Hi, the police bomb squads we supply want a tracked robot that drives up to a suspect object, shows it to the operator, and picks it up or drags it clear with nobody nearby. They train with it too, so it must carry two inert dummy barrels, about 60 mm thick and 1.5 kg each. Those only need aiming by hand before it sets off. Count on 40 robots a year.

It has to pass a 750 mm doorway, climb 35 degree stairs and do at least 0.4 m/s on the flat. In the van there's 2.0 m of floor with everything drawn in, and the ramp winch stops at 250 kg. It should lift 10 kg close in and 5 kg at full reach. Full reach means at least 1.2 m ahead of its nose, and it must also get down to the floor. It should grip anything up to 170 mm wide. The squads' chargers and spares are 24 V, and they want two hours of mixed work from a charge. The operator sits up to 90 m away on a cable. A stop button at either end, or a cut cable, must stop every movement, but the picture has to stay on. It works outdoors in rain.

I'd like the works cost under €18,000. We're a sheet-metal and welding shop with a few machine tools. There's no money for moulds or dies, and one fitter builds each robot, so keep special parts and fiddly setting-up to a minimum.

## Design

**What the doorway, the stairs and the van leave me**

The doorway limits width, the van limits length, and the stairs set torque and track length. I take 195 kg as the mass, an estimate from other robots of this class. On a 35° stair the slope pulls 195 × 9.81 × sin 35° = 1,097 N, or about 550 N a track.

Stair noses lie about 305 mm apart along such a slope. I put the axles 656 mm apart, so that the track always spans two noses. Two prove too few, as the check below shows. A raised idler at the front, with its axis 234 mm above the floor, leads the belt over the first riser. The track centres are 540 mm apart. The widest points are the ends of the roller axles, 672 mm apart.

**Turning the vehicle instead of the arm**

A turret would point the arm, but it needs a large bearing, another drive and cables through its middle. I leave it out and turn the whole vehicle. With a friction coefficient of 0.7, turning on the spot takes 0.7 × 1,913 N × 0.656 m / 4 = 220 Nm. Over the 0.54 m track centres that is 407 N a track. At the belt cords' radius of 112 mm it asks 46 Nm from each drive wheel.

Each rear axle gets its own bought 24 V worm gearmotor, rated at 60 Nm, with 115 Nm at the controller's 40 A limit. At 42 rpm the belt runs at 0.49 m/s. The stair asks 550 × 0.112 = 62 Nm before losses, slightly over the rating, so it is short-time work. A 60:1 worm can't be relied on to lock itself, so each motor has a spring-applied brake. Its 1.5 Nm through 60:1 gives 90 Nm, before friction, to hold on the slope.

The gearbox hangs on its axle, and a rubber-bushed arm takes the reaction to the hull side. That saves lining up a rigidly mounted gearbox with the axle bearings.

A toothed belt would want teeth in the drive wheels' rims. I choose a belt with two V ribs instead, because their grooves can be turned in the rim with ordinary tools. I estimate that it passes about 120 Nm wet. That must be tested.

All four wheels come from one A356 sand-casting pattern and are then turned. At 160 castings a year a pattern is affordable, and a die isn't. Each axle runs in two 6205 bearings behind a lip seal, in a turned housing.

**Reaching out without a long vehicle**

A fixed boom with the full reach would add 500 mm and make the robot about 2.28 m long. Pivoting a telescopic boom at the hull's front would push everything forward by a similar amount. So a tilting frame pivots near the front and leans back, and its mast carries the boom, which runs forward over the hull. With the boom drawn in and its nose 7.5° up, the robot is about 1.78 m from jaw tips to tail. Raising the frame carries the mast head forward. With the boom level and 500 mm out, the jaws then reach about 1.4 m beyond the nose bar.

Two actuators lift the frame and two pitch the boom. All four are the same bought type: 3 kN, 300 mm stroke, self-locking screw. One spare serves four places.

- Lift: the lever is shortest with the frame down, 191 mm, so the pair gives 6,000 × 0.191 = 1,146 Nm.
- Pitch: the shortest lever is 156 mm, which gives 936 Nm.

The payload asks the pitch axis for 98 N × 1.26 m = 124 Nm drawn in, or 49 N × 1.76 m = 86 Nm extended. About the frame's pivot it asks at most 98 N × 1.16 m = 114 Nm, with the frame upright. I estimate another 250 Nm for the arm itself on either axis.

If the boom jams at the jaws, the overload clutches let 7.2 kN through. About 1.8 kN of that acts across the mast, and the arm's weight brings it to roughly 2.2 kN. At the top member's face the moment is 2,200 × 0.231 = 508 Nm, which gives 103 MPa of bending in the 50 × 3 mm tube. The 7 kN along the mast adds 16 MPa. S355 carries that easily. The frame is sawn tube and laser-cut plate, welded. The pitch actuators' anchor holes are drilled in one line after welding, since the heat would pull them out of line.

The boom is a 60 × 3 mm aluminium tube with a 45 × 3 mm stainless tube sliding inside on acetal guides. At full reach the payload bends the inner tube with 48 Nm at the front guide, and I estimate 90 Nm from gripper and tool head. That makes 35 MPa. The same jam at full reach would put 7,200 × 0.2 / 1.76 = 818 N on the jaws and, 0.98 m from the guide, 206 MPa in this tube, about the yield of soft 304. Unless the robot is shown to tip first, the actuators' force must come down. A Tr16×4 screw drives it: 750 rpm through 2:1 gives 25 mm/s. The screw's friction holds it at rest, though with little to spare when well greased, so the relays also short the stopped motor to brake it. A key strip inside the outer tube stops the inner one turning, so the inner tube stays closed and a wiper can seal on it.

**Jaws and barrels**

Jaws on plain pivots would splay as they open and squeeze a wide object out. Each jaw therefore swings on a lever and a parallel link, which keep the pads parallel from shut to 200 mm. A worm gearmotor turns an M12 screw in a bronze ram. At 1,200 N on the ram, each lever gets 600 N at 40 mm and delivers it at about 101 mm, so each pad presses with about 240 N before friction. With 225 N and a friction coefficient of 0.5, two pads hold 225 N against the 98 N of a 10 kg object.

The barrels need no motor. Their arm is clamped between two friction linings by a lever. Hand-tight, 4.5 kN × 0.35 × 2 faces × 14.3 mm holds 45 Nm, and the head's weight asks 11.4 Nm.

**Hull and power**

The hull is 5052 sheet, laser-cut, folded and welded. Its sides are 12 mm thick, so that M8 threads for the brackets can be cut straight into them. A thin steel side would need nuts or welded bosses.

Two 12 V, 50 Ah lead-acid blocks give 24 V and lift out by their handles. They are heavy, 31 kg, but they lie low, and they cost less than lithium packs. They can gas on charge, so the front wall has a low and a high row of slots.

The tracks need smooth control and get a bought two-channel controller. The arm's motors only need forward, reverse and stop, so one relay board switches them. That is cheaper than a servo drive for each.

The stop circuit holds in one contactor. Both leads of its coil pass through the operator's stop button, so the coil's current runs four lengths of cable. At 100 m and 0.5 mm² they make 14 Ω, and 0.25 A loses 3.5 V. A battery at 22 V then leaves 18.5 V, even with a 5 W coil. A standard contactor is only sure to close at 85% of 24 V, or 20.4 V, so it needs a coil that closes at 18 V when warm, or thicker cores. The camera and radio supply branches off ahead of the contactor.

Coiled leads follow the camera, gripper and boom. A clip takes the pull of each, and the three plugs have different pole counts, so none fits another's socket.

**Building and opening it**

One fitter bolts in the axle units, slides the gearmotors on from inside, then fits rollers, wheels and belts. Batteries and power wiring follow, then deck, relay box and frame. Boom, gripper and camera are built on the bench and clamped on. Jack screws tension the belts. Two hatches reach the batteries and the power units. Two spring pins release the boom's nose for a new wiper or guide.

**Check against the brief**

- Doorway: met, 672 mm wide against 750 mm.
- Van: met, about 1.78 m with the boom drawn in. The longer track may use up the rest of the 2.0 m.
- Mass: met at the estimated 195 kg. My sum by groups comes nearer 211 kg. That is still under 250 kg, before what the longer track adds, but raises the track torques by 8%, so the first one must be weighed.
- Stairs: not met yet. The peak torque suffices. Belt grip, motor heat and balance are to be tested. With its centre of gravity midway between the axles, the robot tips backward on a plain 35° slope once that point stands 328 / tan 35° = 468 mm above the ground. On stair noses the margin is smaller. As a nose leaves the rear wheel, the next one is 305 mm ahead, and the limit drops to (328 − 305) / tan 35° = 33 mm, lower than the belly. The robot then rocks back and can go over. The axles must stand further apart, by a distance to be worked out from the centre of gravity, within the 0.22 m to spare in the van and 0.17 m in reach. All of it, 1,046 mm between the axles, allows a height of (523 − 305) / tan 35° = 311 mm; that the centre of gravity lies lower is still to be shown. Turning then takes up to 0.7 × 2,070 N × 1.046 m / 4 / 0.54 m × 0.112 m = 79 Nm a wheel at 211 kg, over the rating but within the peak. Lowering the frame doesn't help the climb: from upright it takes the mast head 0.21 m down but 0.40 m back, and 0.21 × tan 35° is only 0.15 m. So the arm's position for stairs, nose uphill and nose downhill, must come from the same centre of gravity. A tilt switch must stop the tracks at a tilt that is still safe with the arm anywhere, until frame and boom are in that position, and then keep them there. The model that follows has none of these changes yet: the longer track and its belt, the tilt switch, and the arm's switch points for stairs and at the lamp hold up its release.
- Speed: met, 0.49 m/s at rated motor speed against 0.4 m/s.
- Payload: the drives suffice for 10 kg and 5 kg. Tipping at full reach is to be tested.
- Dragging: the pads hold 225 N, and the tracks pull more. The buyer must say how heavy an object that has to move.
- Reach: met, about 1.4 m ahead of the nose with the boom level, against 1.2 m. Idlers set fully forward take 0.03 m of it, and the longer track may take 0.17 m. It also gets down to the floor, up to about 1.1 m ahead.
- Grip width: met, 200 mm against 170 mm.
- Supply: 24 V for charging and drives. Camera and radio are 12 V units and the batteries 12 V blocks, so 24 V spares don't fit there. Either they change, or the buyer agrees which spares count.
- Two hours: to be tested. It allows a mean draw of at most 25 A, and less at a lead-acid battery's real two-hour capacity.
- Cable: the stop circuit is laid out for 100 m, but still needs that coil or thicker cores. The cable and the hand controller are still to be designed, so this is to be tested.
- Stop and picture: provided in the circuit, to be tested on every robot. After a cut cable the picture comes by radio only.
- Rain: gaskets, seals and glands are in place. The open slots in the front wall still need a baffle against spray. To be tested.
- Barrels: met, 58 mm thick and 1.5 kg each, clamped side by side and aimed by hand.
- Volume and tooling: our own tooling is a casting pattern and welding jigs. The ribbed belt is a special size, and its supplier may ask for a mould, so this isn't settled. If he does, a stock flat belt with bonded lugs and ribs, the ribs notched to bend round the idler, must replace it, and its grip and bonds be tested on stair noses.
- Special parts and setting-up: not shown to be a minimum, with over 100 kinds of made part and switch points on actuators and boom. Parts must be merged where they can be.
- Cost: not costed; the parts list must be priced against €18,000 before release. Four like actuators, one wheel pattern, relays and lead-acid batteries serve it.

I accept some tight places. Ground clearance is 58 mm at the belly under the axles, less 2 mm at a few screw heads, and 35 mm at the roller brackets beside the tracks. Two other gaps could crush a hand in training. If the frame leaned back up to 22° further, the boom's tail would pass the relay lid by about 10 mm, beside the stop button. So the lift's limit switches stop the frame at 43.5° above level, and the tail stays about 140 mm off the lid. That costs about 0.14 m of reach upward, and on stairs with the nose downhill the mast head can lean back 0.14 m less. Switches also bar the positions where the gripper would hit the nose bar, but with the idlers fully forward only about 4 mm remain between the gripper and the lamp. That gap I can't accept. Switches must keep it wide enough for a hand; their points have to be worked out together with the longer track, which can move the lamp forward, and cost some reach close to the nose. Nothing except the operator keeps the jaws off the floor. A foot could be under them in training, so a force limit for that has to be worked out too.

design.py (build123d, millimetres) builds the pieces and their assembly, and ends with product, the parts list, where each made piece names the folder of its shop programs. Its other words: bodies: what moves as one, the first standing still; joins: how the copies of a body hold; joints: a tree, each at 0 in the pose drawn; stops: copies that meet at the end of a range; loops: pins that close a linkage; couples: gears, screws, belts and cables; rolls: how it runs on the floor; cables: drawn only; order: each copy with the way it comes from, and how far; show: about six seconds of the product at work; along: threaded on before the wire is fixed; carries: the load of its use; yearly: how many are made in a year; spec: the ratings, loads, sizes and flows of such a product; drives: what moves each axis; tools: tool points with their payload; harnesses: wires and cables with their ends, holds and runs, cut to length. Part 1 of 5:

FILE: design.py
"""Tracked bomb disposal robot: two belts, a tilting frame, a telescopic boom, gripper, tool head and camera.

The nose points to -x. Side -1 is the vehicle's left, side 1 its right.
"""
import math
from functools import cache

from build123d import *


SIDES = {-1: "left", 1: "right"}
UP, DOWN, FORE, AFT, LEFT, RIGHT = (0, 0, 1), (0, 0, -1), (-1, 0, 0), (1, 0, 0), (0, -1, 0), (0, 1, 0)
PITCH = {4: 0.7, 5: 0.8, 6: 1.0, 8: 1.25, 10: 1.5, 12: 1.75, 16: 2.0}  # ISO 261 coarse
CLEAR = {4: 4.5, 5: 5.5, 6: 6.6, 8: 9, 10: 11, 12: 12.2, 16: 16.3}
SLIP, RUN, TIGHT = 0.02, 0.06, 0.01  # off a shaft that slips in or runs; onto a bearing seat
TUBE_PLAY, RAW = 0.3, 0.6  # between drawn tube and what is fitted to it, or slides in its bore
LEAD_IN = 0.7  # the chamfer of shaft ends and of the holes that they enter

# Running gear
AXLE_X, AXLE_Z, TRACK_Y = 328, 126, 270
WHEEL_D, WHEEL_W = 236, 84
DISC_IN, DISC_OUT, WHEEL_BORE, WHEEL_PCD = 2, 12, 45, 101.6  # the sizes of an 8 inch rim, 4 on 4 inch
VALVE_R, VALVE_D = 75, 9
BELT_W, BELT_T, LUG_H, LUGS = 70, 8, 10, 52
# Two V ribs of 80 Shore A, in section C, wedge in grooves at the ISO 4183 pitch. Under 700 N of tension they sink 1.5 mm of the 4 that seats and floors
# leave them, and pass 120 Nm wet. They are cogged, so that only the thin carcass bends round the idler
RIB_H, RIB_TIP, RIB_FLANK, RIB_SPACING, RIB_ROOM, WEDGE, COGS, COG_ROOT, COG_TIP = 13, 13.5, 18, 25.5, 4, 0.3, 3 * LUGS, 13, 8.5
BELT_R = AXLE_Z - LUG_H - BELT_T
SEAT_R, WELL_R = BELT_R - RIB_ROOM, BELT_R - RIB_H - RIB_ROOM
ROLLER_D, ROLLER_W, WAIST_R, COLLAR_L, ROLLER_HOLE = 76, 92, 24, 6, 17.5
IDLER, TAIL_ROLLER, NOSE_BAR, STRAP_POST = (-638, 234), (509, 141), (-703, 277), (-578, 204)
BOGIE_X, BOGIE_SPAN, BOGIE_TOP, LEDGE_SCREWS = -4, 108, 188, [(x, 35) for x in (-72, 72)]
BOGIE_Z = AXLE_Z - BELT_R + ROLLER_D / 2
BRACKET_T, STRAP_T, NOSE_BAR_D, FLAT_DEPTH = 8, 4, 25, 3
# Each idler arm slides 10 back and 30 forward, which takes up 2.3% of the belt; the nose bar's slots let one arm stand 15 ahead of the other
ARM_END, ARM_Z, ARM_BACK, ARM_FORWARD, BAR_SLOT = -190, 226, 10, 30, 15
ARM_BOLTS = [(-430, 236), (-430, 210), (-235, ARM_Z)]  # a socket reaches each between the front wheel and the belt
ARM_RIB, ARM_RIB_SIZE = (-545, 192), (12, 54)
BOGIE_BOLTS = [(x, z) for x in (-143, 143) for z in (119, 145)]
TAIL_BOLTS = [(396, 212), (422, 240), (396, 268)]
JACK_L, JACK_BLOCK, JACK_HOLES = 60, (16, 15, 50), (-16, 16)  # the jack screw sets the belt's tension, and the arm's bolts hold it
JACK_X = ARM_END + ARM_BACK + JACK_BLOCK[0] / 2

# Axles and track drives
AXLE_D, AXLE_COLLAR, AXLE_Y, AXLE_COLLAR_L = 25, 32, 232, 12
HUB_L, HUB_D, HOUSING_D, HOUSING_PCD, HOUSING_FLANGE = 41, 124, 70, 90, 12
BEARINGS = {"6205": (25, 52, 15, 33.6), "6003": (17, 35, 10, 22.8), "6201": (12, 32, 10, 18.4), "6001": (12, 28, 8, 17.1)}
BEARING_GAP, SLEEVE_L, END_WASHER_T = 30, 96, 5
AXLE_KEY, GEAR_KEY = (8, 7, 28, 4), (4, 4, 12, 2.5)  # DIN 6885 A: width, height, length, depth in the shaft
HUB_KEY_AT, DRIVE_KEY_AT = 32, -100
GEARBOX_Y, GEARBOX_HALF, GEARBOX_FACE, WORM_OFFSET = 120, 60, 43, 50
TORQUE_ARM, TORQUE_BUSH_L = 100, 14  # each gearbox hangs on its axle, and only this arm's rubber bush ties it to the hull
TORQUE_BOLT = (AXLE_X, AXLE_Z + TORQUE_ARM)

# Hull and deck
HULL_FRONT, HULL_REAR, HULL_Y, HULL_TOP, FLOOR_Z, SUMP_Z = -450, 440, 210, 300, 105, 58
SIDE_T, BELLY_T, DECK_T = 12, 4, 5
INSIDE_Y, FLOOR_TOP, DECK_Z, BRACKET_Y = HULL_Y - SIDE_T, FLOOR_Z + BELLY_T, HULL_TOP + DECK_T, HULL_Y + BRACKET_T
HULL_LINE = [(HULL_FRONT, HULL_TOP), (HULL_FRONT, 126), (-382, SUMP_Z), (-295, SUMP_Z), (-248, FLOOR_Z),
             (215, FLOOR_Z), (262, SUMP_Z), (395, SUMP_Z), (HULL_REAR, 103), (HULL_REAR, HULL_TOP)]
RAIL_W, RAIL_H, RAIL_HALF, DECK_SCREW_X = 20, 15, 434, (-385, -270, 10, 140, 270, 385)
RAIL_Y, HULL_SCREWS = INSIDE_Y - RAIL_W / 2, [(x, 200) for x in (55, 173)]
DECK_FRONT, CHEEK_FRONT, CHEEK_REAR, CHEEK_TOP = -476, -420, 30, 396
GLACIS_T, GLACIS_SCREWS = 3, [(-462, y) for y in (-45, 45)]
BATTERY, BATTERY_X, BATTERY_Y, MAT_T, BUFFER_T = (197, 165, 170), -130, 90.5, 3, 5
BAY_HALF, BATTERY_POSTS, POLE_X, POLE_Y, POLE_Z, STOP_RISE = BATTERY[0] / 2 + BUFFER_T, (-70, 30), 80, 56, 158, 110
SQUEEZE, BATTERY_PAD_T, GASKET_T, BOX_SEAL_T, HATCH_SEAL_T = 1 / 3, 9, 6, 4.5, 3  # foam is drawn free, into what squeezes it
PILLAR_D, PILLAR_L = 12, MAT_T + BATTERY[2] + round(BATTERY_PAD_T * (1 - SQUEEZE))
HATCH_T, HATCH_GAP, HATCH_SPACER_D, SERVICE_X = 3, round(HATCH_SEAL_T * (1 - SQUEEZE)), 8, 105
HATCH, HATCH_OPENING, SERVICE_HATCH, SERVICE_OPENING = (250, 389), (2 * BAY_HALF, 2 * (INSIDE_Y - RAIL_W)), (214, 316), (176, 276)
HATCH_SCREWS = [(x, y) for x in (-117, 117) for y in (-RAIL_Y, -63, 63, RAIL_Y)] + [(0, s * RAIL_Y) for s in SIDES]
SERVICE_SCREWS = [(x, y) for x in (-100, 100) for y in (-150, -50, 50, 150)] + [(0, y) for y in (-150, 150)]
# The rear rail lies below the sweep of the boom's tail, and leaves the stop button open
POST_Y, POST_W, POST_WALL, POST_FOOT, POST_TOP, POST_BOLTS, POST_RAIL_Z, PLATE_T, TETHER_Y = 178, 25, 2, 165, 540, (208, 266), 182, 4, -60
POST_X = HULL_REAR + POST_W / 2
AERIAL_X, WHIP_LEAN, WHIP_TAIL, RADIO_Z, RADIO_SCREWS = 488, 27, 80, 476, (-25, 25)
LAMP_Y, LAMP_D, LAMP_RISE = 170, 140, 106
LAMP_FLATS = (LAMP_Y - 13, LAMP_Y + 13)

# Frame: x along the mast from the deck pivot
PIVOT, FRAME_ANGLE, MAST_L = (-318, 362), 43.5, 686
BEAM_H, BEAM_W, BEAM_WALL, BEAM_Y, BEAM_START, FRAME_L, CROSS_X = 60, 30, 3, 180, -28, 440, 325
MAST_D, MAST_WALL, MAST_START, MAST_OVER, MAST_HOLES = 50, 3, 300, 28, (570, 600)
LIFT_ARM, ANCHOR, GUSSET_T, LUG_T = 217, (30, 42), 4, 6
SHAFT_D, BUSH_D, BUSH_L, BUSH_FLANGE, PIVOT_TUBE_D, PIVOT_HALF, BOSS_HALF = 16, 22, 20, 3, 32, 201.5, 40.5  # ISO 2795 flanged bush
PIVOT_HOLE, BOSS_D, PIN_D, STUD_AF, STUD_HEX, STUD_ROOT, JOURNAL = SHAFT_D + 0.03, 28, 12, 22, 20, 24, 24
EYE_WASHER_T, STUD_TIP = 4, 16  # the washer bridges the thread's relief; 15 Nm on the nut press it on the journal's end with 170 MPa
# The parts let the frame down to -22, but its limit switches are set to stop it at 0, which keeps the boom's tail well off the relay lid
LIFT_RANGE, PITCH_RANGE, TOOL_RANGE, STROKE = (-22, 38), (-27, 45), (-18, 72), 500

# Actuators: 500 to 800 between the eyes; their limit switches are set to 586 and 726 for lift, 508 and 747 for pitch.
# The mid-stroke switch of the left lift actuator opens over 621 (lift 10), that of the left pitch actuator under 540 (pitch -16)
LIFT_FOOT, PITCH_Y = (396, 328), 104
LIFT_Y = BRACKET_Y + STUD_HEX + JOURNAL / 2
CASE_L, CASE_D, ROD_D, ROD_L, EYE_W, MOTOR_OFFSET = 478, 50, 25, 395, 23.6, 70

# Boom: x along it toward the rear, from the mast head
BOOM_ANGLE, BOOM_RISE, ROD_EYE = 7.5, 121, (-196, 56)
CRADLE_HALF, CRADLE_T, CRADLE_TOP_T, CRADLE_FRONT, CRADLE_REAR, CRADLE_SCREWS = 44, 6, 8, -178, 108, [(-126, 48), (72, 52)]
CROSS_BAR_HALF = PITCH_Y - JOURNAL / 2 - STUD_HEX
CRADLE_CLAMPS, CAMERA_CLAMP, GRIPPER_CLAMP = (-146, 74), -319, -850
CLAMP_L, CLAMP_BASE, CLAMP_BOLT_Y, SADDLE_EAR, CAP_EAR, SADDLE_SCREWS, SADDLE_SEAT = 60, 48, 50, 16, 18, (-16, 16), 40
TUBE_D, TUBE_WALL, TUBE_FRONT, TUBE_REAR = 60, 3, -793, 225
SLIDER_D, SLIDER_WALL, SLIDER_FRONT, SLIDER_REAR = 45, 3, -870, 130
WIPER_D, WIPER_W, WIPER_LIP_D, WIPER_LIP_T = 53, 5, 49, 2.5  # the closed groove of a 45 x 53 rod wiper, and the lip in front of it
COLLAR_FRONT, COLLAR_PEG, HEAD_PEG, NOSE_PEGS = -816, -780, 208, (-860, -828)
GUIDE_SEAT, GUIDE_L = 54.6, 40
KEY_W, KEY_T, KEY_SINK, KEY_SCREWS = 10, 3, 9.6, range(-360, 169, 66)  # a key strip inside the boom keeps the closed slider from turning
DOG_D, DOG_HOLE, DOG_THREAD = 5.5, 5.6, 6  # ISO 4028 M8 x 10: its shoulder seats on a wall, and its point stands free behind it
CARRIER_FRONT, CARRIER_REAR, CARRIER_PEG, GUIDE_PEG, SPRING_PIN_D = 98, 175, 112, 144, 6
NUT_D, NUT_PCD, NUT_FLANGE, SCREW_LEAD, SCREW_TIP = 22, 30, 10, 4, CARRIER_FRONT - STROKE
HEAD_FRONT, HEAD_PCD, CASE_FRONT, CASE_DEPTH, CASE_FLOOR, COVER_T, END_CAP_L, END_CAP_D = 190, 56, 250, 28, 5, 4, 70, 122
MODULE, PINION_TEETH, GEAR_TEETH, GEAR_W, BACKLASH = 1.5, 32, 64, 15, 0.12
GEAR_CENTRES = MODULE * (PINION_TEETH + GEAR_TEETH) / 2
GEAR_ROOM_R, PINION_ROOM_R, LOBE_R, CAP_PCD, MOTOR_PCD, MOTOR_RISE = 51, 27, 37, 112, 40, 20
LOBE_SCREWS = [(GEAR_CENTRES + 20, y) for y in (-25, 25)]
SWITCH_H, SWITCH_SCREWS = 30, [(0, y) for y in (-27, 27)]
NOSE_FRONT, NOSE_REAR, TOOL_PIVOT, NOSE_FLAT, SLOT_BACK, HEAD_KEY = -955, COLLAR_FRONT, -935, 22, 22, 9.2

# Tool head, from its pivot; the barrels are inert shapes
TOOL_ARM_T, HORN_R, TOOL_BAR_TOP, TOOL_BAR_T = 12, 30, 11, 6
# The fork's left cheek floats on the bolt and a dowel, so all of the bolt's pull presses the two linings on the arm. The head's weight asks 11.4 Nm.
# Hand-tight (4.5 kN, friction 0.35) they hold 45 Nm; with the lever eased a full turn, the disc springs in series still press 1.9 kN, for 19 Nm
LINING_D, LINING_T, DISC_SPRINGS, DISC_T = 40, 1.5, 6, 1.5
FORK_GAP = TOOL_ARM_T + 2 * LINING_T
FORK_CHEEK_T, FORK_CHEEK_H, FORK_CHEEK_BACK, FORK_DOWEL, DOWEL_D, DOWEL_HOLE = 12, 44, 48, 35, 8, 8.1
FORK_LEDGE, FORK_LEDGE_BACK = FORK_GAP / 2 - 1.5, FORK_CHEEK_BACK + 2  # the cheek's tail stays clear of this ledge as the linings wear
BARREL_Y, BARREL_TIP, BARREL_ROOT, BARREL_D, RIB_PITCH = 110, -386, 42, 52, 15
TOOL_CLAMP_X, TOOL_CLAMP_L, TOOL_CLAMP_H, TOOL_BOLT_Y = -234, 50, 28, 32

# Gripper, from the middle of its block
GRIP_ANGLE, GRIP_DROP, GRIP_AHEAD = 1.5, 112, 4
HANGER_T, HANGER_BLOCK, HANGER_HOLES, SPACER_Z = 5, (90, 50, 22), (-34, 34), -40
FLANGE_T, FLANGE_BOLT, FLANGE_ENDS, HANGER_ENDS, STRIP_Z = 4, (64, -15), (-68, 78), (-47, 49), (32, 44)
GRIP_BLOCK, BLOCK_SCREWS, SPINE_SCREWS, SPINE_T = (90, 50, 50), [(-34, -17), (8, -17)], [(x, y) for x in (-23, -7) for y in (-15, 15)], 8
# Lever and guide link make a parallelogram, so the pads stay parallel
JAW_PIVOT, JAW_HINGE, GUIDE_OFFSET, JAW_TAIL, CROSSHEAD_PIN = (-205, 55), (-305, 67), (5, 30), (-205, 15), (-124, 20)
GUIDE_PIVOT, GUIDE_HINGE = ((x + GUIDE_OFFSET[0], y + GUIDE_OFFSET[1]) for x, y in (JAW_PIVOT, JAW_HINGE))
LEVER_T, LEVER_W, HUB_BOSS_R, LINK_T, LINK_PLAY, JAW_RIB = 12, 20, 14.5, 4, 0.2, 20
JAW_FRONT, JAW_REAR, JAW_H, JAW_T, JAW_GAP, JAW_NOTCH, JAW_SCREWS = -568, -273, 84, 5, 50, 36, range(-490, -360, 43)
LINK_PIN_D, LINK_GRIP, JAW_PIN_D, JAW_SPIGOT, JAW_HUB_D, JAW_PAD_T = 8, 21.2, 12, 8, 18, 2  # the grip leaves room for the plates' scatter
JAW_SLOT, JAW_SLOT_FLOOR, PIN_PLAY = LEVER_T + 0.6, JAW_HINGE[0] - 12, 0.04
RAM_D, RAM_FRONT, RAM_REAR, RAM_THREAD, RAM_TRAVEL = 20, -85, 60, 58, (-21.4, 18.7)  # from 200 between the pads to shut; it pulls to close
GRIP_SCREW_TIP, GRIP_COLLAR, SPACER_D, CROSSHEAD_FRONT = 26, 82, 12, CROSSHEAD_PIN[0] - 10
STOP_POST = (CROSSHEAD_FRONT + RAM_TRAVEL[0] - SPACER_D / 2, 0)
NECK_SPIGOT, NECK_FRONT, NECK_REAR, NECK_FLANGE, NECK_PCD, NECK_PEG, WORM_BOX_L = 30, 20, 112, 10, 41, 33, 50
RAIL_SCREWS, RAIL_CLIP, LEAD_RAIL_END, LEAD_RAIL_T = (13, 124, 150), 190, 253, 3

# Camera, from its tilt shaft
TILT_RISE, YOKE_HALF, YOKE_Y, YOKE_TOP, YOKE_DROP, YOKE_T, TILT_PCD = 72, 81, 54, 53, 58, 3, 24
YOKE_LUGS, YOKE_STUDS, YOKE_KNOB = [(x, -34) for x in (-38, 38)], [(-63, -3), (38, 15), (63, -3), (63, 27)], (14, 41)
HOOD_FRONT, HOOD_REAR, HOOD_H, TRAY_FRONT, TRAY_REAR, TRAY_Y, SKIN_T = -167, 98, 88, -140, 88, 52, 2
TRAY_H, TRAY_LAND, CAMERA_LEAD_D = HOOD_H - SKIN_T - round(GASKET_T * (1 - SQUEEZE)), 4, 4.8  # the tray's rim squeezes the gasket under the hood's roof
TRAY_SCREWS, TRAY_HOLE, TRAY_HOLE_D = [(x, y) for x in (-66, 40) for y in (-38, 38)], (67, 34), 16
HOOD_SCREWS, HOOD_SCREW_Z, LENS_Z, CAMERA_FOOT = (-115, 55), 17, 36, -58

# Electrics
BOX_FRONT, BOX_REAR, BOX_Y, BOX_LOW, BOX_SLOPE = 215, 420, 175, 94, 13
BOX_Z, LID_GAP, LID_Y = DECK_Z + round(BOX_SEAL_T * (1 - SQUEEZE)), round(GASKET_T * (1 - SQUEEZE)), BOX_Y + SKIN_T + 0.2
BOX_SCREWS = [(x, y) for x in (228, 406) for y in (-145, 145)]
LID_SCREWS, LID_SCREW_DROP, LID_VENT = (35, 175), 15, (178, 140)
CABLE_HOLE, CABLE_HOLE_D = (380, 45), 40
CHANNEL_PITCH = 32
CHANNELS = {name: (k - 4) * CHANNEL_PITCH for k, name in enumerate(
    ("LIFT_L", "PITCH_L", "PAN", "TILT", "GRIP", "EXTEND", "PITCH_R", "LAMP", "LIFT_R"))}
TRACK_LINES = ["STICK_HIGH", "LEFT_SPEED", "RIGHT_SPEED", "STICK_LOW"]  # ends and wipers of the hand controller's two drive potentiometers
COIL_PINS, BUTTON_PINS, LENS_LINES = ["CTRL24", "STOP_OUT", "STOP_LOW"], ["START", "STOP_OUT"], ["ZOOM", "FOCUS"]
SWITCHED_PINS = {name: ["ZONE_FEED", f"{name}_A", "ZONE_CLEAR", f"{name}_B"] for name in ("LIFT_L", "PITCH_L")}  # motor and mid-stroke switch
CONTROL_PINS = ["CTRL24", "GND", *TRACK_LINES, *[f"{axis}_{way}" for axis in ("LIFT", "PITCH", "PAN", "TILT", "GRIP", "EXTEND") for way in (1, 2)],
                *LENS_LINES, "LAMP_1", "START", "STOP_HIGH", "STOP_LOW"]
RADIO_PINS = ["+12V", "GND", "VIDEO", "GND"]
CAMERA_PINS = ["PAN_A", "PAN_B", "TILT_A", "TILT_B", *RADIO_PINS, *LENS_LINES]
GLANDED, SOCKETS, SOCKET_POLES = ("LIFT_L", "PITCH_L", "PITCH_R", "LAMP", "LIFT_R"), {"camera": -48, "gripper": 0, "boom": 32}, (12, 2, 3)
GLAND_Z, CABLE_D, THIN_D = 378, 6.9, 5
STOP_AT, CONTROL_AT, RADIO_GLAND_AT = (-118, 402), (-92, 342), (128, 382)  # y and z on the box's back, beside the sweep of the boom's tail
RELAY_BOARD, RELAY_BOARD_X, BOARD_T, STANDOFF_L = (120, 320), 296, 2, 10
RELAY_POSTS = [(x, y) for x in (-53, 53) for y in (-153, -80, 16, 80, 153)]
CONTROLLER, CONTROLLER_X, CONTROLLER_STUDS = (130, 124, 40), 138, {"+24V": (-25, 17), "GND": (-25, 47)}
CONTROLLER_SCREWS = [(x, y) for x in (-56, 56) for y in (-53, 53)]
FUSE_AT, CONTACTOR_AT, UNIT_SCREWS, ISOLATOR_Z = (5, -100), (15, 0), (-24, 24), 235
VENT_SLOT, VENT_PITCH, VENTS, VENT_ROWS = (40, 4), 50, 6, (150, 288)  # air inlet and outlet for charging, to EN 62485-3
WALL_UNITS = CHARGE_Y, CHARGE_FUSE_Y, ISOLATOR_Y, COIL_FUSE_Y = -132, -66, 0, 110
UNIT_NECK_D, UNIT_NECK_L = 30, 16
CLIP_Z, NOSE_CLIP, CAP_CLIP, GROMMET_D = 352, (-436, 290), (-40, 10), 9
CLIP_DROPS = {CABLE_D: 12, THIN_D: 10}  # from a P-clip's screw to its cable
CLIPS = [(-1, -1, -60), (1, -1, -60), (1, 1, -110), (1, 1, -290)]  # cheek, its outer (1) or inner face, x
DECK_CLIPS = [(HULL_REAR - 5.5, y) for y in (80, -80)]
FIN_X, FIN_Y, FIN_SCREWS, TIE_Z, LOW_TIE_Z = 290, (-24, 30), [(x, 20) for x in (-11, 11)], 200, 132


# ---------------------------------------------------------------- drawing aids

def at(x, y, z, way=UP):
    """A place whose z points along way."""
    return Location(Plane((x, y, z), x_dir=RIGHT if way[0] else AFT, z_dir=way))


def beside(point, y, side):
    """A place y from the middle on that side, pointing outward."""
    return at(point[0], side * y, point[1], (0, side, 0))


def polar(r, angle):
    return r * math.cos(math.radians(angle)), r * math.sin(math.radians(angle))


def ring(pcd, count=4, start=45):
    return [polar(pcd / 2, start + 360 * k / count) for k in range(count)]


def outline(corners, plane=Plane.XY):
    """A sketch through corners (u, v) or (u, v, radius)."""
    points, ends, edges = [Vector(c[0], c[1]) for c in corners], [], []
    for k, (corner, p) in enumerate(zip(corners, points)):
        if len(corner) == 2:
            ends.append([p])
            continue
        a, b = (points[k - 1] - p).normalized(), (points[(k + 1) % len(points)] - p).normalized()
        half, r = math.acos(a.dot(b)) / 2, corner[2]
        ends.append([p + a * (r / math.tan(half)), p + (a + b).normalized() * (r / math.sin(half) - r), p + b * (r / math.tan(half))])
    for here, after in zip(ends, ends[1:] + ends[:1]):
        if len(here) == 3:
            edges.append(Edge.make_three_point_arc(*here))
        if (after[0] - here[-1]).length > 1e-6:
            edges.append(Edge.make_line(here[-1], after[0]))
    face = Face(Wire(edges))
    return plane * (face if face.normal_at().Z > 0 else -face)


def mirrored(corners, axis=0):
    """The corners, and then their mirror image with u (0) or v (1) reversed."""
    return [*corners, *[tuple(-v if k == axis else v for k, v in enumerate(c)) for c in reversed(corners)]]


def folded(path, t, r):
    """Corners of a sheet t thick that lies to the left of path, bent on the inside radius r."""
    points = [Vector(*p) for p in path]
    ways = [(b - a).normalized() for a, b in zip(points, points[1:])]
    near, far = [], []
    for p, a, b in zip(points, ways[:1] + ways, ways + ways[-1:]):
        q, turn = p + Vector(UP).cross(a + b) * (t / (1 + a.dot(b))), a.cross(b).Z
        radii = ((), ()) if abs(turn) < 1e-9 else ((r + t,), (r,)) if turn > 0 else ((r,), (r + t,))
        near.append((p.X, p.Y, *radii[0]))
        far.append((q.X, q.Y, *radii[1]))
    return near + far[::-1]


def half_section(corners):
    """The sketch (radius, z) of a turned piece."""
    return outline(corners, Plane.XZ)


def sleeve(bore, d, z0, z1, c=0.5):
    """The half section of a ring with its edges broken."""
    a, b = bore / 2, d / 2
    return half_section([(a + c, z0), (b - c, z0), (b, z0 + c), (b, z1 - c), (b - c, z1), (a + c, z1), (a, z1 - c), (a, z0 + c)])


def male_end(d, shoulder, tip):
    """Corners of a threaded end, from its relief at the shoulder to its chamfered tip."""
    way, p = math.copysign(1, tip - shoulder), PITCH[d]
    root, relief = d / 2 - 0.7 * p, way * max(2 * p, 3)
    return [(root, shoulder), (root, shoulder + relief), (d / 2, shoulder + relief), (d / 2, tip - way * 0.7 * p), (root, tip), (0, tip)]


def drill(places, d, depth):
    """Flat holes, down from each place."""
    with Locations(*places):
        Cylinder(d / 2, depth, align=(Align.CENTER, Align.CENTER, Align.MAX), mode=Mode.SUBTRACT)


def tap(places, d, depth):
    """Blind tapped holes, drilled three pitches deeper."""
    core, floor = round(d - PITCH[d] + 0.01, 1) / 2, depth + 3 * PITCH[d]
    hole = Solid.revolve(half_section([(0, 0), (d / 2, 0), (d / 2, -depth), (core, -depth), (core, -floor), (0, -floor - 0.6 * core)]), 360, Axis.Z)
    add([place * hole for place in places], mode=Mode.SUBTRACT)


def boss(place, d, length):
    with Locations(place):
        Cylinder(d / 2, length, align=(Align.CENTER, Align.CENTER, Align.MIN))


def block(x, y, z, mode=Mode.ADD):
    """A box between the pairs of coordinates."""
    with Locations((sum(x) / 2, sum(y) / 2, sum(z) / 2)):
        Box(abs(x[1] - x[0]), abs(y[1] - y[0]), abs(z[1] - z[0]), mode=mode)


def pierce(points, d):
    """Round holes in the sketch that is being drawn."""
    with Locations(*points):
        Circle(d / 2, mode=Mode.SUBTRACT)


def radial(r, z):
    """Two opposite places on a turned piece, pointing outward along its x."""
    return [at(s * r, 0, z, (s, 0, 0)) for s in SIDES]


def spoked(r, z):
    """Four such places, a quarter turn apart."""
    return [Rot(0, 0, turn) * place for turn in (0, 90) for place in radial(r, z)]


def lead_in(places, d):
    """Chamfers the mouths of holes."""
    with Locations(*places):
        Cone(d / 2, d / 2 + LEAD_IN, LEAD_IN, align=(Align.CENTER, Align.CENTER, Align.MAX), mode=Mode.SUBTRACT)


def bar_between(a, b, width):
    """A round-ended bar in the sketch that is being drawn."""
    add(SlotCenterPoint(((a[0] + b[0]) / 2, (a[1] + b[1]) / 2), b, width, mode=Mode.PRIVATE))


def rib_side(height, outer=True):
    """From the belt's middle to the outer or the inner flank of a V rib, so far from its tip."""
    half = RIB_TIP / 2 + height * math.tan(math.radians(RIB_FLANK))
    return RIB_SPACING / 2 + (half if outer else -half)


# ---------------------------------------------------------------- hull and deck

def make_hull_side():
    with BuildPart() as side:
        with BuildSketch(Plane.XZ):
            add(outline(folded(HULL_LINE, BELLY_T, 6)[:len(HULL_LINE)]))
            pierce([(s * AXLE_X, AXLE_Z) for s in SIDES], HOUSING_D + 0.3)
            pierce([(s * AXLE_X + x, AXLE_Z + z) for s in SIDES for x, z in ring(HOUSING_PCD)], 8)
            pierce([*ARM_BOLTS, *TAIL_BOLTS, *[(BOGIE_X + x, z) for x, z in BOGIE_BOLTS]], 8)
            pierce([(JACK_X, ARM_Z + z) for z in JACK_HOLES] + HULL_SCREWS, 6)
            pierce([NOSE_CLIP], 4)
            pierce([TORQUE_BOLT], CLEAR[10])
        extrude(amount=SIDE_T / 2, both=True)
    return side.part


def make_belly():
    with BuildPart() as belly:
        extrude(outline(folded(HULL_LINE, BELLY_T, 6), Plane.XZ), INSIDE_Y, both=True)
        drill([at(HULL_REAR, s * POST_Y, z, AFT) for s in SIDES for z in POST_BOLTS], CLEAR[8], BELLY_T)
        drill([at(BATTERY_X + x, 0, FLOOR_TOP) for x in BATTERY_POSTS], CLEAR[6], BELLY_T)
        drill(UNIT_PLACES, CLEAR[5], BELLY_T)
        drill(FIN_PLACES, CLEAR[4], BELLY_T)
        drill([at(HULL_REAR, y, ISOLATOR_Z, AFT) for y in WALL_UNITS], 32, BELLY_T)
        drill([at(s * AXLE_X, 0, SUMP_Z, DOWN) for s in SIDES], 6, BELLY_T)  # drains
        with BuildSketch(Plane.YZ.offset(HULL_FRONT)):  # air enters over the front drain, and the batteries' gas leaves under the deck's overhang
            with Locations(*[(0, z) for z in VENT_ROWS]), GridLocations(VENT_PITCH, 1, VENTS, 1):
                SlotOverall(*VENT_SLOT)
        extrude(amount=BELLY_T, mode=Mode.SUBTRACT)
    return belly.part


def make_bulkhead():
    """Walls of the battery bay"""
    with BuildPart() as wall:
        with BuildSketch(Plane.YZ):
            add(outline(mirrored([(INSIDE_Y - 10, 0), (INSIDE_Y, 10), (INSIDE_Y, 130)])))
            pierce([(y, 65) for y in (-120, 0, 120)], 60)
        extrude(amount=BELLY_T / 2, both=True)
    return wall.part


def make_cable_fin():
    """Bolted in after the gearboxes. Cables are tied to its bridges, clear of the axle ends"""
    floor, top = SUMP_Z + BELLY_T, TIE_Z + 18
    with BuildPart() as fin:
        extrude(outline(folded([(-BELLY_T / 2, top), (-BELLY_T / 2, floor), (30, floor)], BELLY_T, 6), Plane.YZ), 19, both=True)
        fillet(fin.edges().filter_by(Axis.Y).group_by(Axis.Z)[-1], 6)
        with BuildSketch(Plane.XZ):
            with Locations(*[(0, z + s * 6) for z in (TIE_Z, LOW_TIE_Z) for s in SIDES]):
                SlotOverall(12, 5)
        extrude(amount=BELLY_T, both=True, mode=Mode.SUBTRACT)
        drill([at(x, y, floor, DOWN) for x, y in FIN_SCREWS], CLEAR[4], BELLY_T)
    return fin.part


def make_torque_spacer():
    return spacer(CLEAR[10], 24, INSIDE_Y - GEARBOX_Y - GEARBOX_FACE - TORQUE_BUSH_L)


def make_deck_rail():
    with BuildPart() as rail:
        Box(2 * RAIL_HALF, RAIL_W, RAIL_H)
        drill([at(x, 0, RAIL_H / 2) for x in DECK_SCREW_X], 8, RAIL_H)
        drill([at(BATTERY_X + x, 0, RAIL_H / 2) for x, y in HATCH_SCREWS if y == RAIL_Y], CLEAR[6], RAIL_H)  # room for the tips of the hatch's screws
    return rail.part


def make_battery_stop():
    with BuildPart() as stop:
        Box(100, RAIL_W, RAIL_H)
    return stop.part


def make_battery_buffer():
    """Lines the bay without gripping, and gives where a case is up to 2 mm over size"""
    with BuildPart() as buffer:
        block((-48, 48), (-RAIL_H / 2, RAIL_H / 2), (0, BUFFER_T))
    return buffer.part


def make_battery_mat():
    with BuildPart() as mat:
        with BuildSketch():
            RectangleRounded(BATTERY[0] - 10, 2 * BATTERY[1], 8)
            pierce([(x, 0) for x in BATTERY_POSTS], 15)
        extrude(amount=MAT_T)
    return mat.part


def pillar(d, length, thread, depth):
    """A length of round bar, chamfered and tapped at both ends."""
    with BuildPart() as bar:
        Cylinder(d / 2, length)
        chamfer(bar.edges().filter_by(GeomType.CIRCLE), LEAD_IN)
        tap([at(0, 0, s * length / 2, (0, 0, s)) for s in SIDES], thread, depth)
    return bar.part


def make_battery_post():
    return pillar(PILLAR_D, PILLAR_L, 6, 15)


def battery_plate(hole, thickness):
    with BuildPart() as plate:
        with BuildSketch():
            with Locations((sum(BATTERY_POSTS) / 2, 0)):
                RectangleRounded(140, 90, 10)
            pierce([(x, 0) for x in BATTERY_POSTS], hole)
        extrude(amount=thickness)
    return plate.part


def make_battery_clamp():
    return battery_plate(CLEAR[6], PLATE_T)


def make_battery_pad():
    return battery_plate(PILLAR_D + 1, BATTERY_PAD_T)


def make_deck():
    """It is bedded on the hull with sealing compound"""
    cheek = [(CHEEK_FRONT, HULL_TOP), (CHEEK_REAR, HULL_TOP), (CHEEK_REAR, 330), (-70, CHEEK_TOP, 30), (-326, CHEEK_TOP, 20), (CHEEK_FRONT, 316)]
    with BuildPart() as deck:
        extrude(outline(folded(mirrored([(-HULL_Y, CHEEK_TOP), (-HULL_Y, HULL_TOP)]), DECK_T, 8), Plane.YZ), -DECK_FRONT, both=True)
        extrude(outline(cheek, Plane.XZ), HULL_Y, both=True, mode=Mode.INTERSECT)
        with BuildSketch(Plane.XY.offset(HULL_TOP)):
            relief = HULL_Y - 16  # each cheek ends in a bend relief
            add(outline(mirrored([(DECK_FRONT, HULL_Y, 10), (CHEEK_FRONT - 6, HULL_Y), (CHEEK_FRONT - 6, relief), (CHEEK_REAR + 6, relief),
                                  (CHEEK_REAR + 6, HULL_Y), (HULL_REAR, HULL_Y, 5)], 1)))
        extrude(amount=DECK_T)
        with BuildSketch(Plane.XY.offset(HULL_TOP)):
            with Locations((BATTERY_X, 0)):
                RectangleRounded(*HATCH_OPENING, 4)
            with Locations((SERVICE_X, 0)):
                RectangleRounded(*SERVICE_OPENING, 6)
        extrude(amount=DECK_T, mode=Mode.SUBTRACT)
        drill([at(x, s * RAIL_Y, DECK_Z) for x in DECK_SCREW_X for s in SIDES], CLEAR[8], DECK_T)
        drill([at(x, y, DECK_Z) for x, y in COVER_SCREWS + GLACIS_SCREWS + BOX_SCREWS], 5, DECK_T)
        drill([at(*CABLE_HOLE, DECK_Z)], CABLE_HOLE_D, DECK_T)
        drill([beside(PIVOT, HULL_Y, s) for s in SIDES], PIVOT_HOLE, DECK_T)
        lead_in([beside(PIVOT, HULL_Y, s) for s in SIDES], PIVOT_HOLE)
        drill([beside((x, CLIP_Z), HULL_Y, s) for s, _, x in CLIPS] + [at(x, y, DECK_Z) for x, y in DECK_CLIPS], 4, DECK_T)
    return deck.part


def make_glacis():
    with BuildPart() as glacis:
        extrude(outline(folded([(DECK_FRONT, 0), (-424, 0), (-364, 52)], GLACIS_T, 4), Plane.XZ), 196, both=True)
        drill([at(x, y, GLACIS_T) for x, y in GLACIS_SCREWS], CLEAR[5], GLACIS_T)
    return glacis.part


def deck_cover(size, screws):
    with BuildPart() as cover:
        with BuildSketch():
            RectangleRounded(*size, 6)
            pierce(screws, CLEAR[5])
        extrude(amount=HATCH_T)
    return cover.part


def cover_gasket(size, opening, screws):
    """Each hole grips a spacer, which sets its squeeze."""
    with BuildPart() as gasket:
        with BuildSketch():
            RectangleRounded(*size, 6)
            RectangleRounded(*opening, 6, mode=Mode.SUBTRACT)
            pierce(screws, HATCH_SPACER_D - 0.3)
        extrude(amount=HATCH_SEAL_T)
    return gasket.part


def make_hatch():
    """The batteries lift out by their handles with the frame raised"""
    return deck_cover(HATCH, HATCH_SCREWS)


def make_hatch_gasket():
    return cover_gasket(HATCH, HATCH_OPENING, HATCH_SCREWS)


def make_service_hatch():
    """Over the main fuse, the contactor and the track controller"""
    return deck_cover(SERVICE_HATCH, SERVICE_SCREWS)


def make_service_gasket():
    return cover_gasket(SERVICE_HATCH, SERVICE_OPENING, SERVICE_SCREWS)


def make_idler_arm():
    with BuildPart() as arm:
        with BuildSketch(Plane.XZ):
            add(outline([(ARM_END, 196, 5), (ARM_END, 262, 5), (-560, 268, 60), (-722, 298, 15), (-718, 258, 20), (-585, 155, 25), (-410, 172, 20), (-375, 196, 20)]))
            pierce([IDLER], ROLLER_HOLE)
            pierce([STRAP_POST], CLEAR[8])
            with Locations(*[(x + (ARM_FORWARD - ARM_BACK) / 2, z) for x, z in ARM_BOLTS]):
                SlotCenterToCenter(ARM_BACK + ARM_FORWARD, CLEAR[8], mode=Mode.SUBTRACT)
            with Locations((NOSE_BAR[0] + BAR_SLOT / 2, NOSE_BAR[1])):
                SlotCenterToCenter(BAR_SLOT, CLEAR[8], mode=Mode.SUBTRACT)
        extrude(amount=BRACKET_T / 2, both=True)
    return arm.part


def make_arm_rib():
    """Stands on the idler arm's inner face."""
    with BuildPart() as rib:
        Box(BRACKET_T, *ARM_RIB_SIZE)
    return rib.part


def make_idler_strap():
    length = math.dist(IDLER, STRAP_POST)
    with BuildPart() as strap:
        with BuildSketch(Plane.XZ):
            add(outline(mirrored([(-18, 18, 17), (length + 16, 18, 5)], 1)))
            pierce([(0, 0)], CLEAR[16])
            pierce([(length, 0)], CLEAR[8])
        extrude(amount=STRAP_T / 2, both=True)
    return strap.part


def make_strap_post():
    return pillar(16, 2 * COLLAR_L + ROLLER_W, 8, 19)


def make_nose_bar():
    with BuildPart() as bar:
        add(pillar(NOSE_BAR_D, 2 * HULL_Y, 8, 19))
        for s in SIDES:  # flats for the lamp and its nut
            block((s * (NOSE_BAR_D / 2 - FLAT_DEPTH), s * NOSE_BAR_D), (-NOSE_BAR_D, NOSE_BAR_D), LAMP_FLATS, Mode.SUBTRACT)
        drill(radial(NOSE_BAR_D / 2, LAMP_Y)[:1], CLEAR[10], NOSE_BAR_D)
    return bar.part


def make_jack_block():
    with BuildPart() as jack:
        Box(*JACK_BLOCK)
        drill([at(JACK_BLOCK[0] / 2, 0, 0, AFT)], 8, JACK_BLOCK[0])
        drill([beside((0, z), JACK_BLOCK[1] / 2, 1) for z in JACK_HOLES], CLEAR[6], JACK_BLOCK[1])
    return jack.part


def make_bogie_plate():
    """Its back lies on y = 0, and the ledge stands out toward +y."""
    legs = mirrored([(172, BOGIE_TOP), (172, 125, 30), (BOGIE_SPAN + 24, BOGIE_Z - 21, 18), (BOGIE_SPAN - 24, BOGIE_Z - 21, 18), (58, 108, 30)])
    with BuildPart() as bogie:
        extrude(outline(folded([(46, BOGIE_TOP), (0, BOGIE_TOP), (0, 30)], BRACKET_T, 15), Plane.YZ), 180, both=True)
        extrude(outline(legs, Plane.XZ), 50, both=True, mode=Mode.INTERSECT)
        drill([beside(p, BRACKET_T, 1) for p in BOGIE_BOLTS], CLEAR[8], BRACKET_T)
        drill([beside((s * BOGIE_SPAN, BOGIE_Z), BRACKET_T, 1) for s in SIDES], ROLLER_HOLE, BRACKET_T)
        drill([at(x, y, BOGIE_TOP) for x, y in LEDGE_SCREWS], 6, BRACKET_T)
    return bogie.part


def make_tail_plate():
    with BuildPart() as tail:
        with BuildSketch(Plane.XZ):
            add(outline([(372, 352, 20), (418, 352, 20), (438, 306, 10), (496, 304, 8), (538, 122, 20), (492, 114, 20), (440, 180, 20), (372, 195, 10)]))
            pierce(TAIL_BOLTS, CLEAR[8])
            pierce([TAIL_ROLLER], ROLLER_HOLE)
            pierce([LIFT_FOOT], CLEAR[16])
        extrude(amount=BRACKET_T / 2, both=True)
    return tail.part


def box_section(w, h, wall, plane=Plane.XY):
    with BuildSketch(plane) as section:
        RectangleRounded(w, h, 1.5 * wall)
        RectangleRounded(w - 2 * wall, h - 2 * wall, 0.5 * wall, mode=Mode.SUBTRACT)
    return section.sketch


def make_rear_post():
    """Each screw clamps one wall only; its sleeve or its head passes through the other."""
    bolts, screws = [at(POST_W / 2, 0, z, AFT) for z in POST_BOLTS], [beside((0, RADIO_Z + z), POST_W / 2, 1) for z in RADIO_SCREWS]
    with BuildPart() as post:
        extrude(box_section(POST_W, POST_W, POST_WALL, Plane.XY.offset(POST_FOOT)), POST_TOP - POST_FOOT)
        drill(bolts, CLEAR[8], POST_W)
        drill(screws, CLEAR[5], POST_W)
        drill(bolts + screws, CLEAR[12], POST_WALL)
    return post.part


def make_post_sleeve():
    return spacer(8.2, 12, POST_W - POST_WALL, 0.3)


def make_rear_rail():
    with BuildPart() as rail:
        extrude(box_section(POST_W, POST_W, POST_WALL, Plane.XZ), POST_Y - POST_W / 2, both=True)
        drill([at(0, 0, -POST_W / 2, DOWN)], 4, POST_WALL)  # vent for welding
    return rail.part


def make_tether_lug():
    """The control cable's pulling grip is shackled here, so that its plug takes no pull"""
    with BuildPart() as lug:
        with BuildSketch():
            add(outline(mirrored([(0, 24), (36, 13, 12)], 1)))
            pierce([(21, 0)], 14)
        extrude(amount=LUG_T / 2, both=True)
    return lug.part


def make_aerial_plate():
    with BuildPart() as plate:
        with BuildSketch():
            with Locations((-16, 0)):
                RectangleRounded(78, 50, 6)
            pierce([(0, 0)], CLEAR[10])
        extrude(amount=PLATE_T)
    return plate.part


# ---------------------------------------------------------------- wheels, axles and rollers

def make_wheel():
    r, w, bore, tip = WHEEL_D / 2, WHEEL_W / 2, WHEEL_BORE / 2, BELT_R - RIB_H
    groove = [(SEAT_R, rib_side(SEAT_R - tip)), (WELL_R, rib_side(WELL_R - tip), 3), (WELL_R, rib_side(WELL_R - tip, False), 3), (SEAT_R, rib_side(SEAT_R - tip, False))]
    tread = mirrored([(r, w, 2), (r, w - 4), (SEAT_R, w - 5, 2.5), *groove], 1)
    with BuildPart() as wheel:
        revolve(half_section([(bore, DISC_OUT), (83, DISC_OUT), (85.5, 25), (94, 28), (96, 33), (98, 40), (100, w), *tread,
                              (100, -w), (98, -40), (96, -33), (94, -28), (85.5, -25), (84, DISC_IN, 4), (bore + 1, DISC_IN), (bore, DISC_IN + 1)]), Axis.Z)
        drill([at(x, y, DISC_OUT) for x, y in ring(WHEEL_PCD)], CLEAR[10], DISC_OUT)
        drill([at(0, -VALVE_R, DISC_OUT)], VALVE_D, DISC_OUT)
    return wheel.part


def keyway(key, shaft_d, length):
    """The DIN 6885 slot through a hub."""
    block((0, shaft_d / 2 + key[1] - key[3] + 0.3), (-key[0] / 2, key[0] / 2), (0, length), Mode.SUBTRACT)


def key_seat(key, shaft_d, z):
    """The sketch of a DIN 6885 seat, on its floor."""
    with BuildSketch(Plane.YZ.offset(shaft_d / 2 - key[3])) as seat:
        with Locations((0, z)):
            SlotOverall(key[2], key[0], rotation=90)
    return seat.sketch


def make_hub():
    bore, spigot, face = AXLE_D / 2, (WHEEL_BORE - RUN) / 2, TRACK_Y + DISC_IN - AXLE_Y - AXLE_COLLAR_L
    with BuildPart() as hub:
        revolve(half_section([(bore + 1, 0), (23, 0), (24, 1), (24, face - 10, 3), (HUB_D / 2 - 1, face - 10), (HUB_D / 2, face - 9), (HUB_D / 2, face - 1),
                              (HUB_D / 2 - 1, face), (spigot, face), (spigot, HUB_L - 1), (spigot - 1, HUB_L), (bore + 0.5, HUB_L), (bore, HUB_L - 0.5), (bore, 1)]), Axis.Z)
        keyway(AXLE_KEY, AXLE_D, HUB_L)
        drill([at(x, y, face) for x, y in ring(WHEEL_PCD)], 10, 10)
    return hub.part


def axle(inboard, keys):
    """z runs outward from the collar, on which the seal rides."""
    seat, slip, collar, end = (AXLE_D + TIGHT) / 2, (AXLE_D - SLIP) / 2, AXLE_COLLAR / 2, AXLE_COLLAR_L + HUB_L - 1
    with BuildPart() as shaft:
        revolve(half_section([(0, -inboard), (seat - 1, -inboard), (seat, 1 - inboard), (seat, 0), (collar - 0.7, 0), (collar, 1.5), (collar, AXLE_COLLAR_L - 0.5),
                              (collar - 0.5, AXLE_COLLAR_L), (slip, AXLE_COLLAR_L), (slip, end - 1), (slip - 1, end), (0, end)]), Axis.Z)
        tap([at(0, 0, end), at(0, 0, -inboard, DOWN)], 10, 17)
        for z in keys:
            extrude(key_seat(AXLE_KEY, AXLE_D, z), 5, mode=Mode.SUBTRACT)
    return shaft.part


def make_front_axle():
    return axle(BEARING_SPAN - 1, [HUB_KEY_AT])


def make_drive_axle():
    return axle(BEARING_SPAN + SLEEVE_L - 1, [HUB_KEY_AT, DRIVE_KEY_AT])


def make_axle_housing():
    """Two 6205 seats, and one for a 32 x 52 x 7 seal; z as on the axle."""
    r, seat, wall, back = HOUSING_D / 2, BEARINGS["6205"][1] / 2 - TIGHT, HULL_Y - AXLE_Y, -BEARING_SPAN
    with BuildPart() as housing:
        revolve(half_section([(seat + 0.5, back), (r - 1, back), (r, back + 1), (r, wall), (54, wall), (54, wall + HOUSING_FLANGE - 1), (53, wall + HOUSING_FLANGE),
                              (r - 1, wall + HOUSING_FLANGE, 2), (r - 1, 8), (r - 2, 9), (seat + 0.5, 9), (seat, 8), (seat, -15), (23, -15),
                              (23, back + 15), (seat, back + 15), (seat, back + 1)]), Axis.Z)
        drill([at(x, y, wall + HOUSING_FLANGE) for x, y in ring(HOUSING_PCD)], CLEAR[8], HOUSING_FLANGE)
    return housing.part


def spacer(bore, d, length, back=0.5):
    with BuildPart() as tube:
        a, b = bore / 2, d / 2
        revolve(half_section([(a, 0), (b - back, 0), (b, back), (b, length - 0.5), (b - 0.5, length), (a, length)]), Axis.Z)
    return tube.part


def make_bearing_spacer():
    return spacer(AXLE_D + 0.3, 31, BEARING_GAP)


def make_end_washer():
    """The hub cap's bead catches behind its back chamfer."""
    return spacer(CLEAR[10], 33, END_WASHER_T, 1.5)


def make_roller_collar():
    return spacer(ROLLER_HOLE, 22, COLLAR_L)


def make_roller():
    """A spool with a 6003 seat in each end. The belt's carcass runs on its flanges, and the V ribs are guided between them."""
    r, w, seat = ROLLER_D / 2, ROLLER_W / 2, BEARINGS["6003"][1] / 2 - TIGHT
    groove = [(r, rib_side(RIB_H) + 1), (WAIST_R, rib_side(WAIST_R + RIB_H - r) + 1, 3)]
    with BuildPart() as roller:
        revolve(half_section(mirrored([(12.5, w - 10), (seat, w - 10), (seat, w - 0.5), (seat + 0.5, w), (r, w, 3), *groove], 1)), Axis.Z)
    return roller.part


def make_roller_axle():
    r, w = BEARINGS["6003"][0] / 2, ROLLER_W / 2 - 10
    with BuildPart() as shaft:
        revolve(half_section([*male_end(16, -56, -82)[::-1], (r, -56), (r, -w), (11, -w), (11, w), (r, w), (r, 48), *male_end(16, 48, 66)]), Axis.Z)
    return shaft.part


# ---------------------------------------------------------------- frame and cradle

def make_frame_beam():
    """Mitred at the top; +y is its outer side."""
    w = BEAM_W / 2
    with BuildPart() as beam:
        extrude(box_section(BEAM_W, BEAM_H, BEAM_WALL, Plane.YZ.offset(BEAM_START)), FRAME_L + w - BEAM_START)
        split(bisect_by=Plane((FRAME_L, 0, 0), z_dir=(-1, 1, 0)))
        drill([beside((0, 0), w, 1)], PIVOT_TUBE_D + 0.3, BEAM_W)
        drill([beside((LIFT_ARM, 0), w, 1)], BOSS_D + 0.3, BEAM_W)
    return beam.part


def cross_member(half, mitred):
    with BuildPart() as member:
        extrude(box_section(BEAM_W, BEAM_H, BEAM_WALL, Plane.YZ), half, both=True)
        for s in SIDES if mitred else ():
            split(bisect_by=Plane((s * BEAM_Y, 0, 0), z_dir=(-s, 1, 0)))
        drill([beside((0, 0), BEAM_W / 2, 1)], MAST_D + 0.3, BEAM_W)
    return member.part


def make_top_member():
    return cross_member(BEAM_Y + BEAM_W / 2, True)


def make_cross_member():
    return cross_member(BEAM_Y - BEAM_W / 2, False)


def make_mast():
    with BuildPart() as mast:
        with BuildSketch(Plane.YZ.offset(MAST_START)):
            Circle(MAST_D / 2)
            pierce([(0, 0)], MAST_D - 2 * MAST_WALL)
        extrude(amount=MAST_L + MAST_OVER - MAST_START)
        drill([beside((MAST_L, 0), MAST_D / 2, 1)], PIVOT_TUBE_D + 0.3, MAST_D)
        drill([beside((x, 0), MAST_D / 2, 1) for x in MAST_HOLES], CLEAR[8], MAST_D)
    return mast.part


def bush_tube(half):
    """Thick tube, reamed at both ends for 16 x 22 bushes after welding."""
    with BuildPart() as tube:
        Cylinder(PIVOT_TUBE_D / 2, 2 * half)
        Hole(10)
        drill([at(0, 0, s * half, (0, 0, s)) for s in SIDES], BUSH_D, BUSH_L)
    return tube.part


def make_pivot_tube():
    return bush_tube(PIVOT_HALF)


def make_mast_boss():
    return bush_tube(BOSS_HALF)


def make_lift_boss():
    with BuildPart() as lift:
        boss(at(0, 0, 0, DOWN), BOSS_D, BRACKET_Y - BEAM_Y + BEAM_W / 2 + 5)
        tap([at(0, 0, 0)], 16, STUD_ROOT + 4)
    return lift.part


def make_gusset():
    with BuildPart() as gusset:
        with BuildSketch(Plane.XZ):
            add(outline([(-24, -25, 4), (160, -25, 4), (160, 25, 4), (60, 64, 20), (16, 62, 15), (-24, 22, 8)]))
            pierce([(0, 0)], PIVOT_TUBE_D + 0.3)
            pierce([ANCHOR], CLEAR[12])
        extrude(amount=GUSSET_T / 2, both=True)
    return gusset.part

def make_anchor_lug():
    """The welding jig places the four; their holes and the gussets' are then drilled in one line"""
    with BuildPart() as lug:
        with BuildSketch(Plane.XZ):
            Circle(24)
            SlotCenterPoint((ANCHOR[0] / 2, ANCHOR[1] / 2), ANCHOR, 32)
            pierce([(0, 0)], PIVOT_TUBE_D + 0.3)
            pierce([ANCHOR], CLEAR[12])
        extrude(amount=LUG_T / 2, both=True)
    return lug.part


def make_pivot_shaft():
    return pillar(SHAFT_D, 2 * HULL_Y, 8, 17)


def make_mast_shaft():
    return pillar(SHAFT_D, 2 * (CRADLE_HALF + CRADLE_T), 8, 17)


def make_anchor_shaft():
    return pillar(PIN_D, 2 * GUSSET_Y, 8, 17)


def make_actuator_stud():
    """From hexagon bar: an M16 root, a journal with a radius at its shoulder for a 12 mm eye, and M8 for the nut."""
    r, end = (PIN_D - RUN) / 2, STUD_HEX + JOURNAL
    with BuildPart() as stud:
        revolve(half_section([*male_end(16, 0, -STUD_ROOT)[::-1], (10, 0), (10, STUD_HEX), (r, STUD_HEX, 1), (r, end), *male_end(8, end, end + STUD_TIP)]), Axis.Z)
        with BuildSketch():
            RegularPolygon(STUD_AF / 2, 6, major_radius=False)
        extrude(amount=STUD_HEX)
    return stud.part


def make_cradle_side():
    top = BOOM_RISE - CLAMP_BASE - 4
    with BuildPart() as side:
        with BuildSketch(Plane.XZ):
            add(outline([(CRADLE_REAR, top), (CRADLE_REAR, 34, 6), (42, 34, 15), (18, -22, 20), (-18, -22, 20), (-52, 34, 15), (ROD_EYE[0], 34), (ROD_EYE[0], top)]))
            with Locations(ROD_EYE):
                Circle(22)
            pierce([ROD_EYE], BOSS_D + 0.3)
            pierce([(0, 0)], PIVOT_HOLE)
            pierce(CRADLE_SCREWS, 4)
        extrude(amount=CRADLE_T / 2, both=True)
        lead_in([beside((0, 0), CRADLE_T / 2, s) for s in SIDES], PIVOT_HOLE)
    return side.part


def make_cradle_top():
    with BuildPart() as top:
        block((CRADLE_FRONT, CRADLE_REAR), (-CRADLE_HALF, CRADLE_HALF), (-CRADLE_TOP_T, 0))
        drill([at(x + dx, 0, 0) for x in CRADLE_CLAMPS for dx in SADDLE_SCREWS], 8, CRADLE_TOP_T)
    return top.part


def make_cross_bar():
    return pillar(BOSS_D, 2 * CROSS_BAR_HALF, 16, STUD_ROOT + 4)


def make_clamp_saddle():
    """Grips the 60 mm boom, which lies along x; the halves stand 2 apart when tight."""
    ear = CLAMP_BOLT_Y + 11
    with BuildPart() as saddle:
        with BuildSketch(Plane.YZ):
            add(outline(mirrored([(ear, -1), (ear, -SADDLE_EAR, 2), (37, -SADDLE_EAR, 7.5), (24, -CLAMP_BASE, 2)])))
            pierce([(0, 0)], TUBE_D)
        extrude(amount=CLAMP_L / 2, both=True)
        drill([at(0, s * CLAMP_BOLT_Y, 0) for s in SIDES], 10, SADDLE_EAR)
        drill([at(x, 0, 0) for x in SADDLE_SCREWS], CLEAR[8], CLAMP_BASE)
        drill([at(x, 0, 0) for x in SADDLE_SCREWS], 14, SADDLE_SEAT)
    return saddle.part


def make_clamp_cap():
    ear = CLAMP_BOLT_Y + 11
    with BuildPart() as cap:
        with BuildSketch(Plane.YZ):
            add(outline(mirrored([(ear, 1), (ear, CAP_EAR, 1), (34, CAP_EAR, 7.5), (21, 39, 36)])))
            pierce([(0, 0)], TUBE_D)
        extrude(amount=CLAMP_L / 2, both=True)
        drill([at(0, s * CLAMP_BOLT_Y, CAP_EAR) for s in SIDES], CLEAR[10], CAP_EAR)
        tap([at(CLAMP_L / 2, *CAP_CLIP, AFT)], 4, 8)  # for a cable clip
    return cap.part


# ---------------------------------------------------------------- boom: z runs to the rear, y is up

def make_boom_tube():
    with BuildPart() as tube:
        with BuildSketch(Plane.XY.offset(TUBE_FRONT)):
            Circle(TUBE_D / 2)
            pierce([(0, 0)], TUBE_BORE)
        extrude(amount=TUBE_REAR - TUBE_FRONT)
        drill([at(0, 0, TUBE_FRONT, DOWN)], GUIDE_SEAT, GUIDE_L + 2)
        drill(spoked(TUBE_D / 2, COLLAR_PEG) + spoked(TUBE_D / 2, HEAD_PEG), DOG_HOLE, 5)
        with Locations(*[at(0, -TUBE_D / 2, z, LEFT) for z in KEY_SCREWS]):
            CounterSinkHole(CLEAR[4] / 2, KEY_SINK / 2, 5, 90)
    return tube.part


def make_key_strip():
    """Its edges lie in the bottom of the boom's bore."""
    with BuildPart() as strip:
        block((-KEY_W / 2, KEY_W / 2), (-KEY_BED, KEY_T - KEY_BED), (SLIDER_REAR - STROKE - 2, CARRIER_REAR + 5))
        drill([at(0, -KEY_BED, z, LEFT) for z in KEY_SCREWS], 4, KEY_T)
    return strip.part


def make_slider_tube():
    """The pins' holes are drilled together with the nose and the carrier."""
    with BuildPart() as tube:
        with BuildSketch(Plane.XY.offset(SLIDER_FRONT)):
            Circle(SLIDER_D / 2)
            pierce([(0, 0)], SLIDER_BORE)
        extrude(amount=SLIDER_REAR - SLIDER_FRONT)
        drill([place for z in NOSE_PEGS for place in radial(SLIDER_D / 2, z)] + spoked(SLIDER_D / 2, CARRIER_PEG), SPRING_PIN_D, 5)
    return tube.part


def make_boom_collar():
    z, socket, seat, lip, bore = COLLAR_FRONT, (TUBE_D + TUBE_PLAY) / 2, WIPER_D / 2, WIPER_LIP_D / 2, SLIDER_D / 2 + 0.5
    groove = [(bore, z + WIPER_LIP_T + WIPER_W), (seat, z + WIPER_LIP_T + WIPER_W), (seat, z + WIPER_LIP_T), (lip, z + WIPER_LIP_T)]
    with BuildPart() as collar:
        revolve(half_section([(lip + 0.5, z), (33, z), (36, z + 5), (36, z + 43), (33, z + 48), (socket + 0.5, z + 48), (socket, z + 47),
                              (socket, TUBE_FRONT - 3), (bore, TUBE_FRONT - 3), *groove, (lip, z + 0.5)]), Axis.Z)
        drill(spoked(36, COLLAR_PEG), 8, 12)
    return collar.part
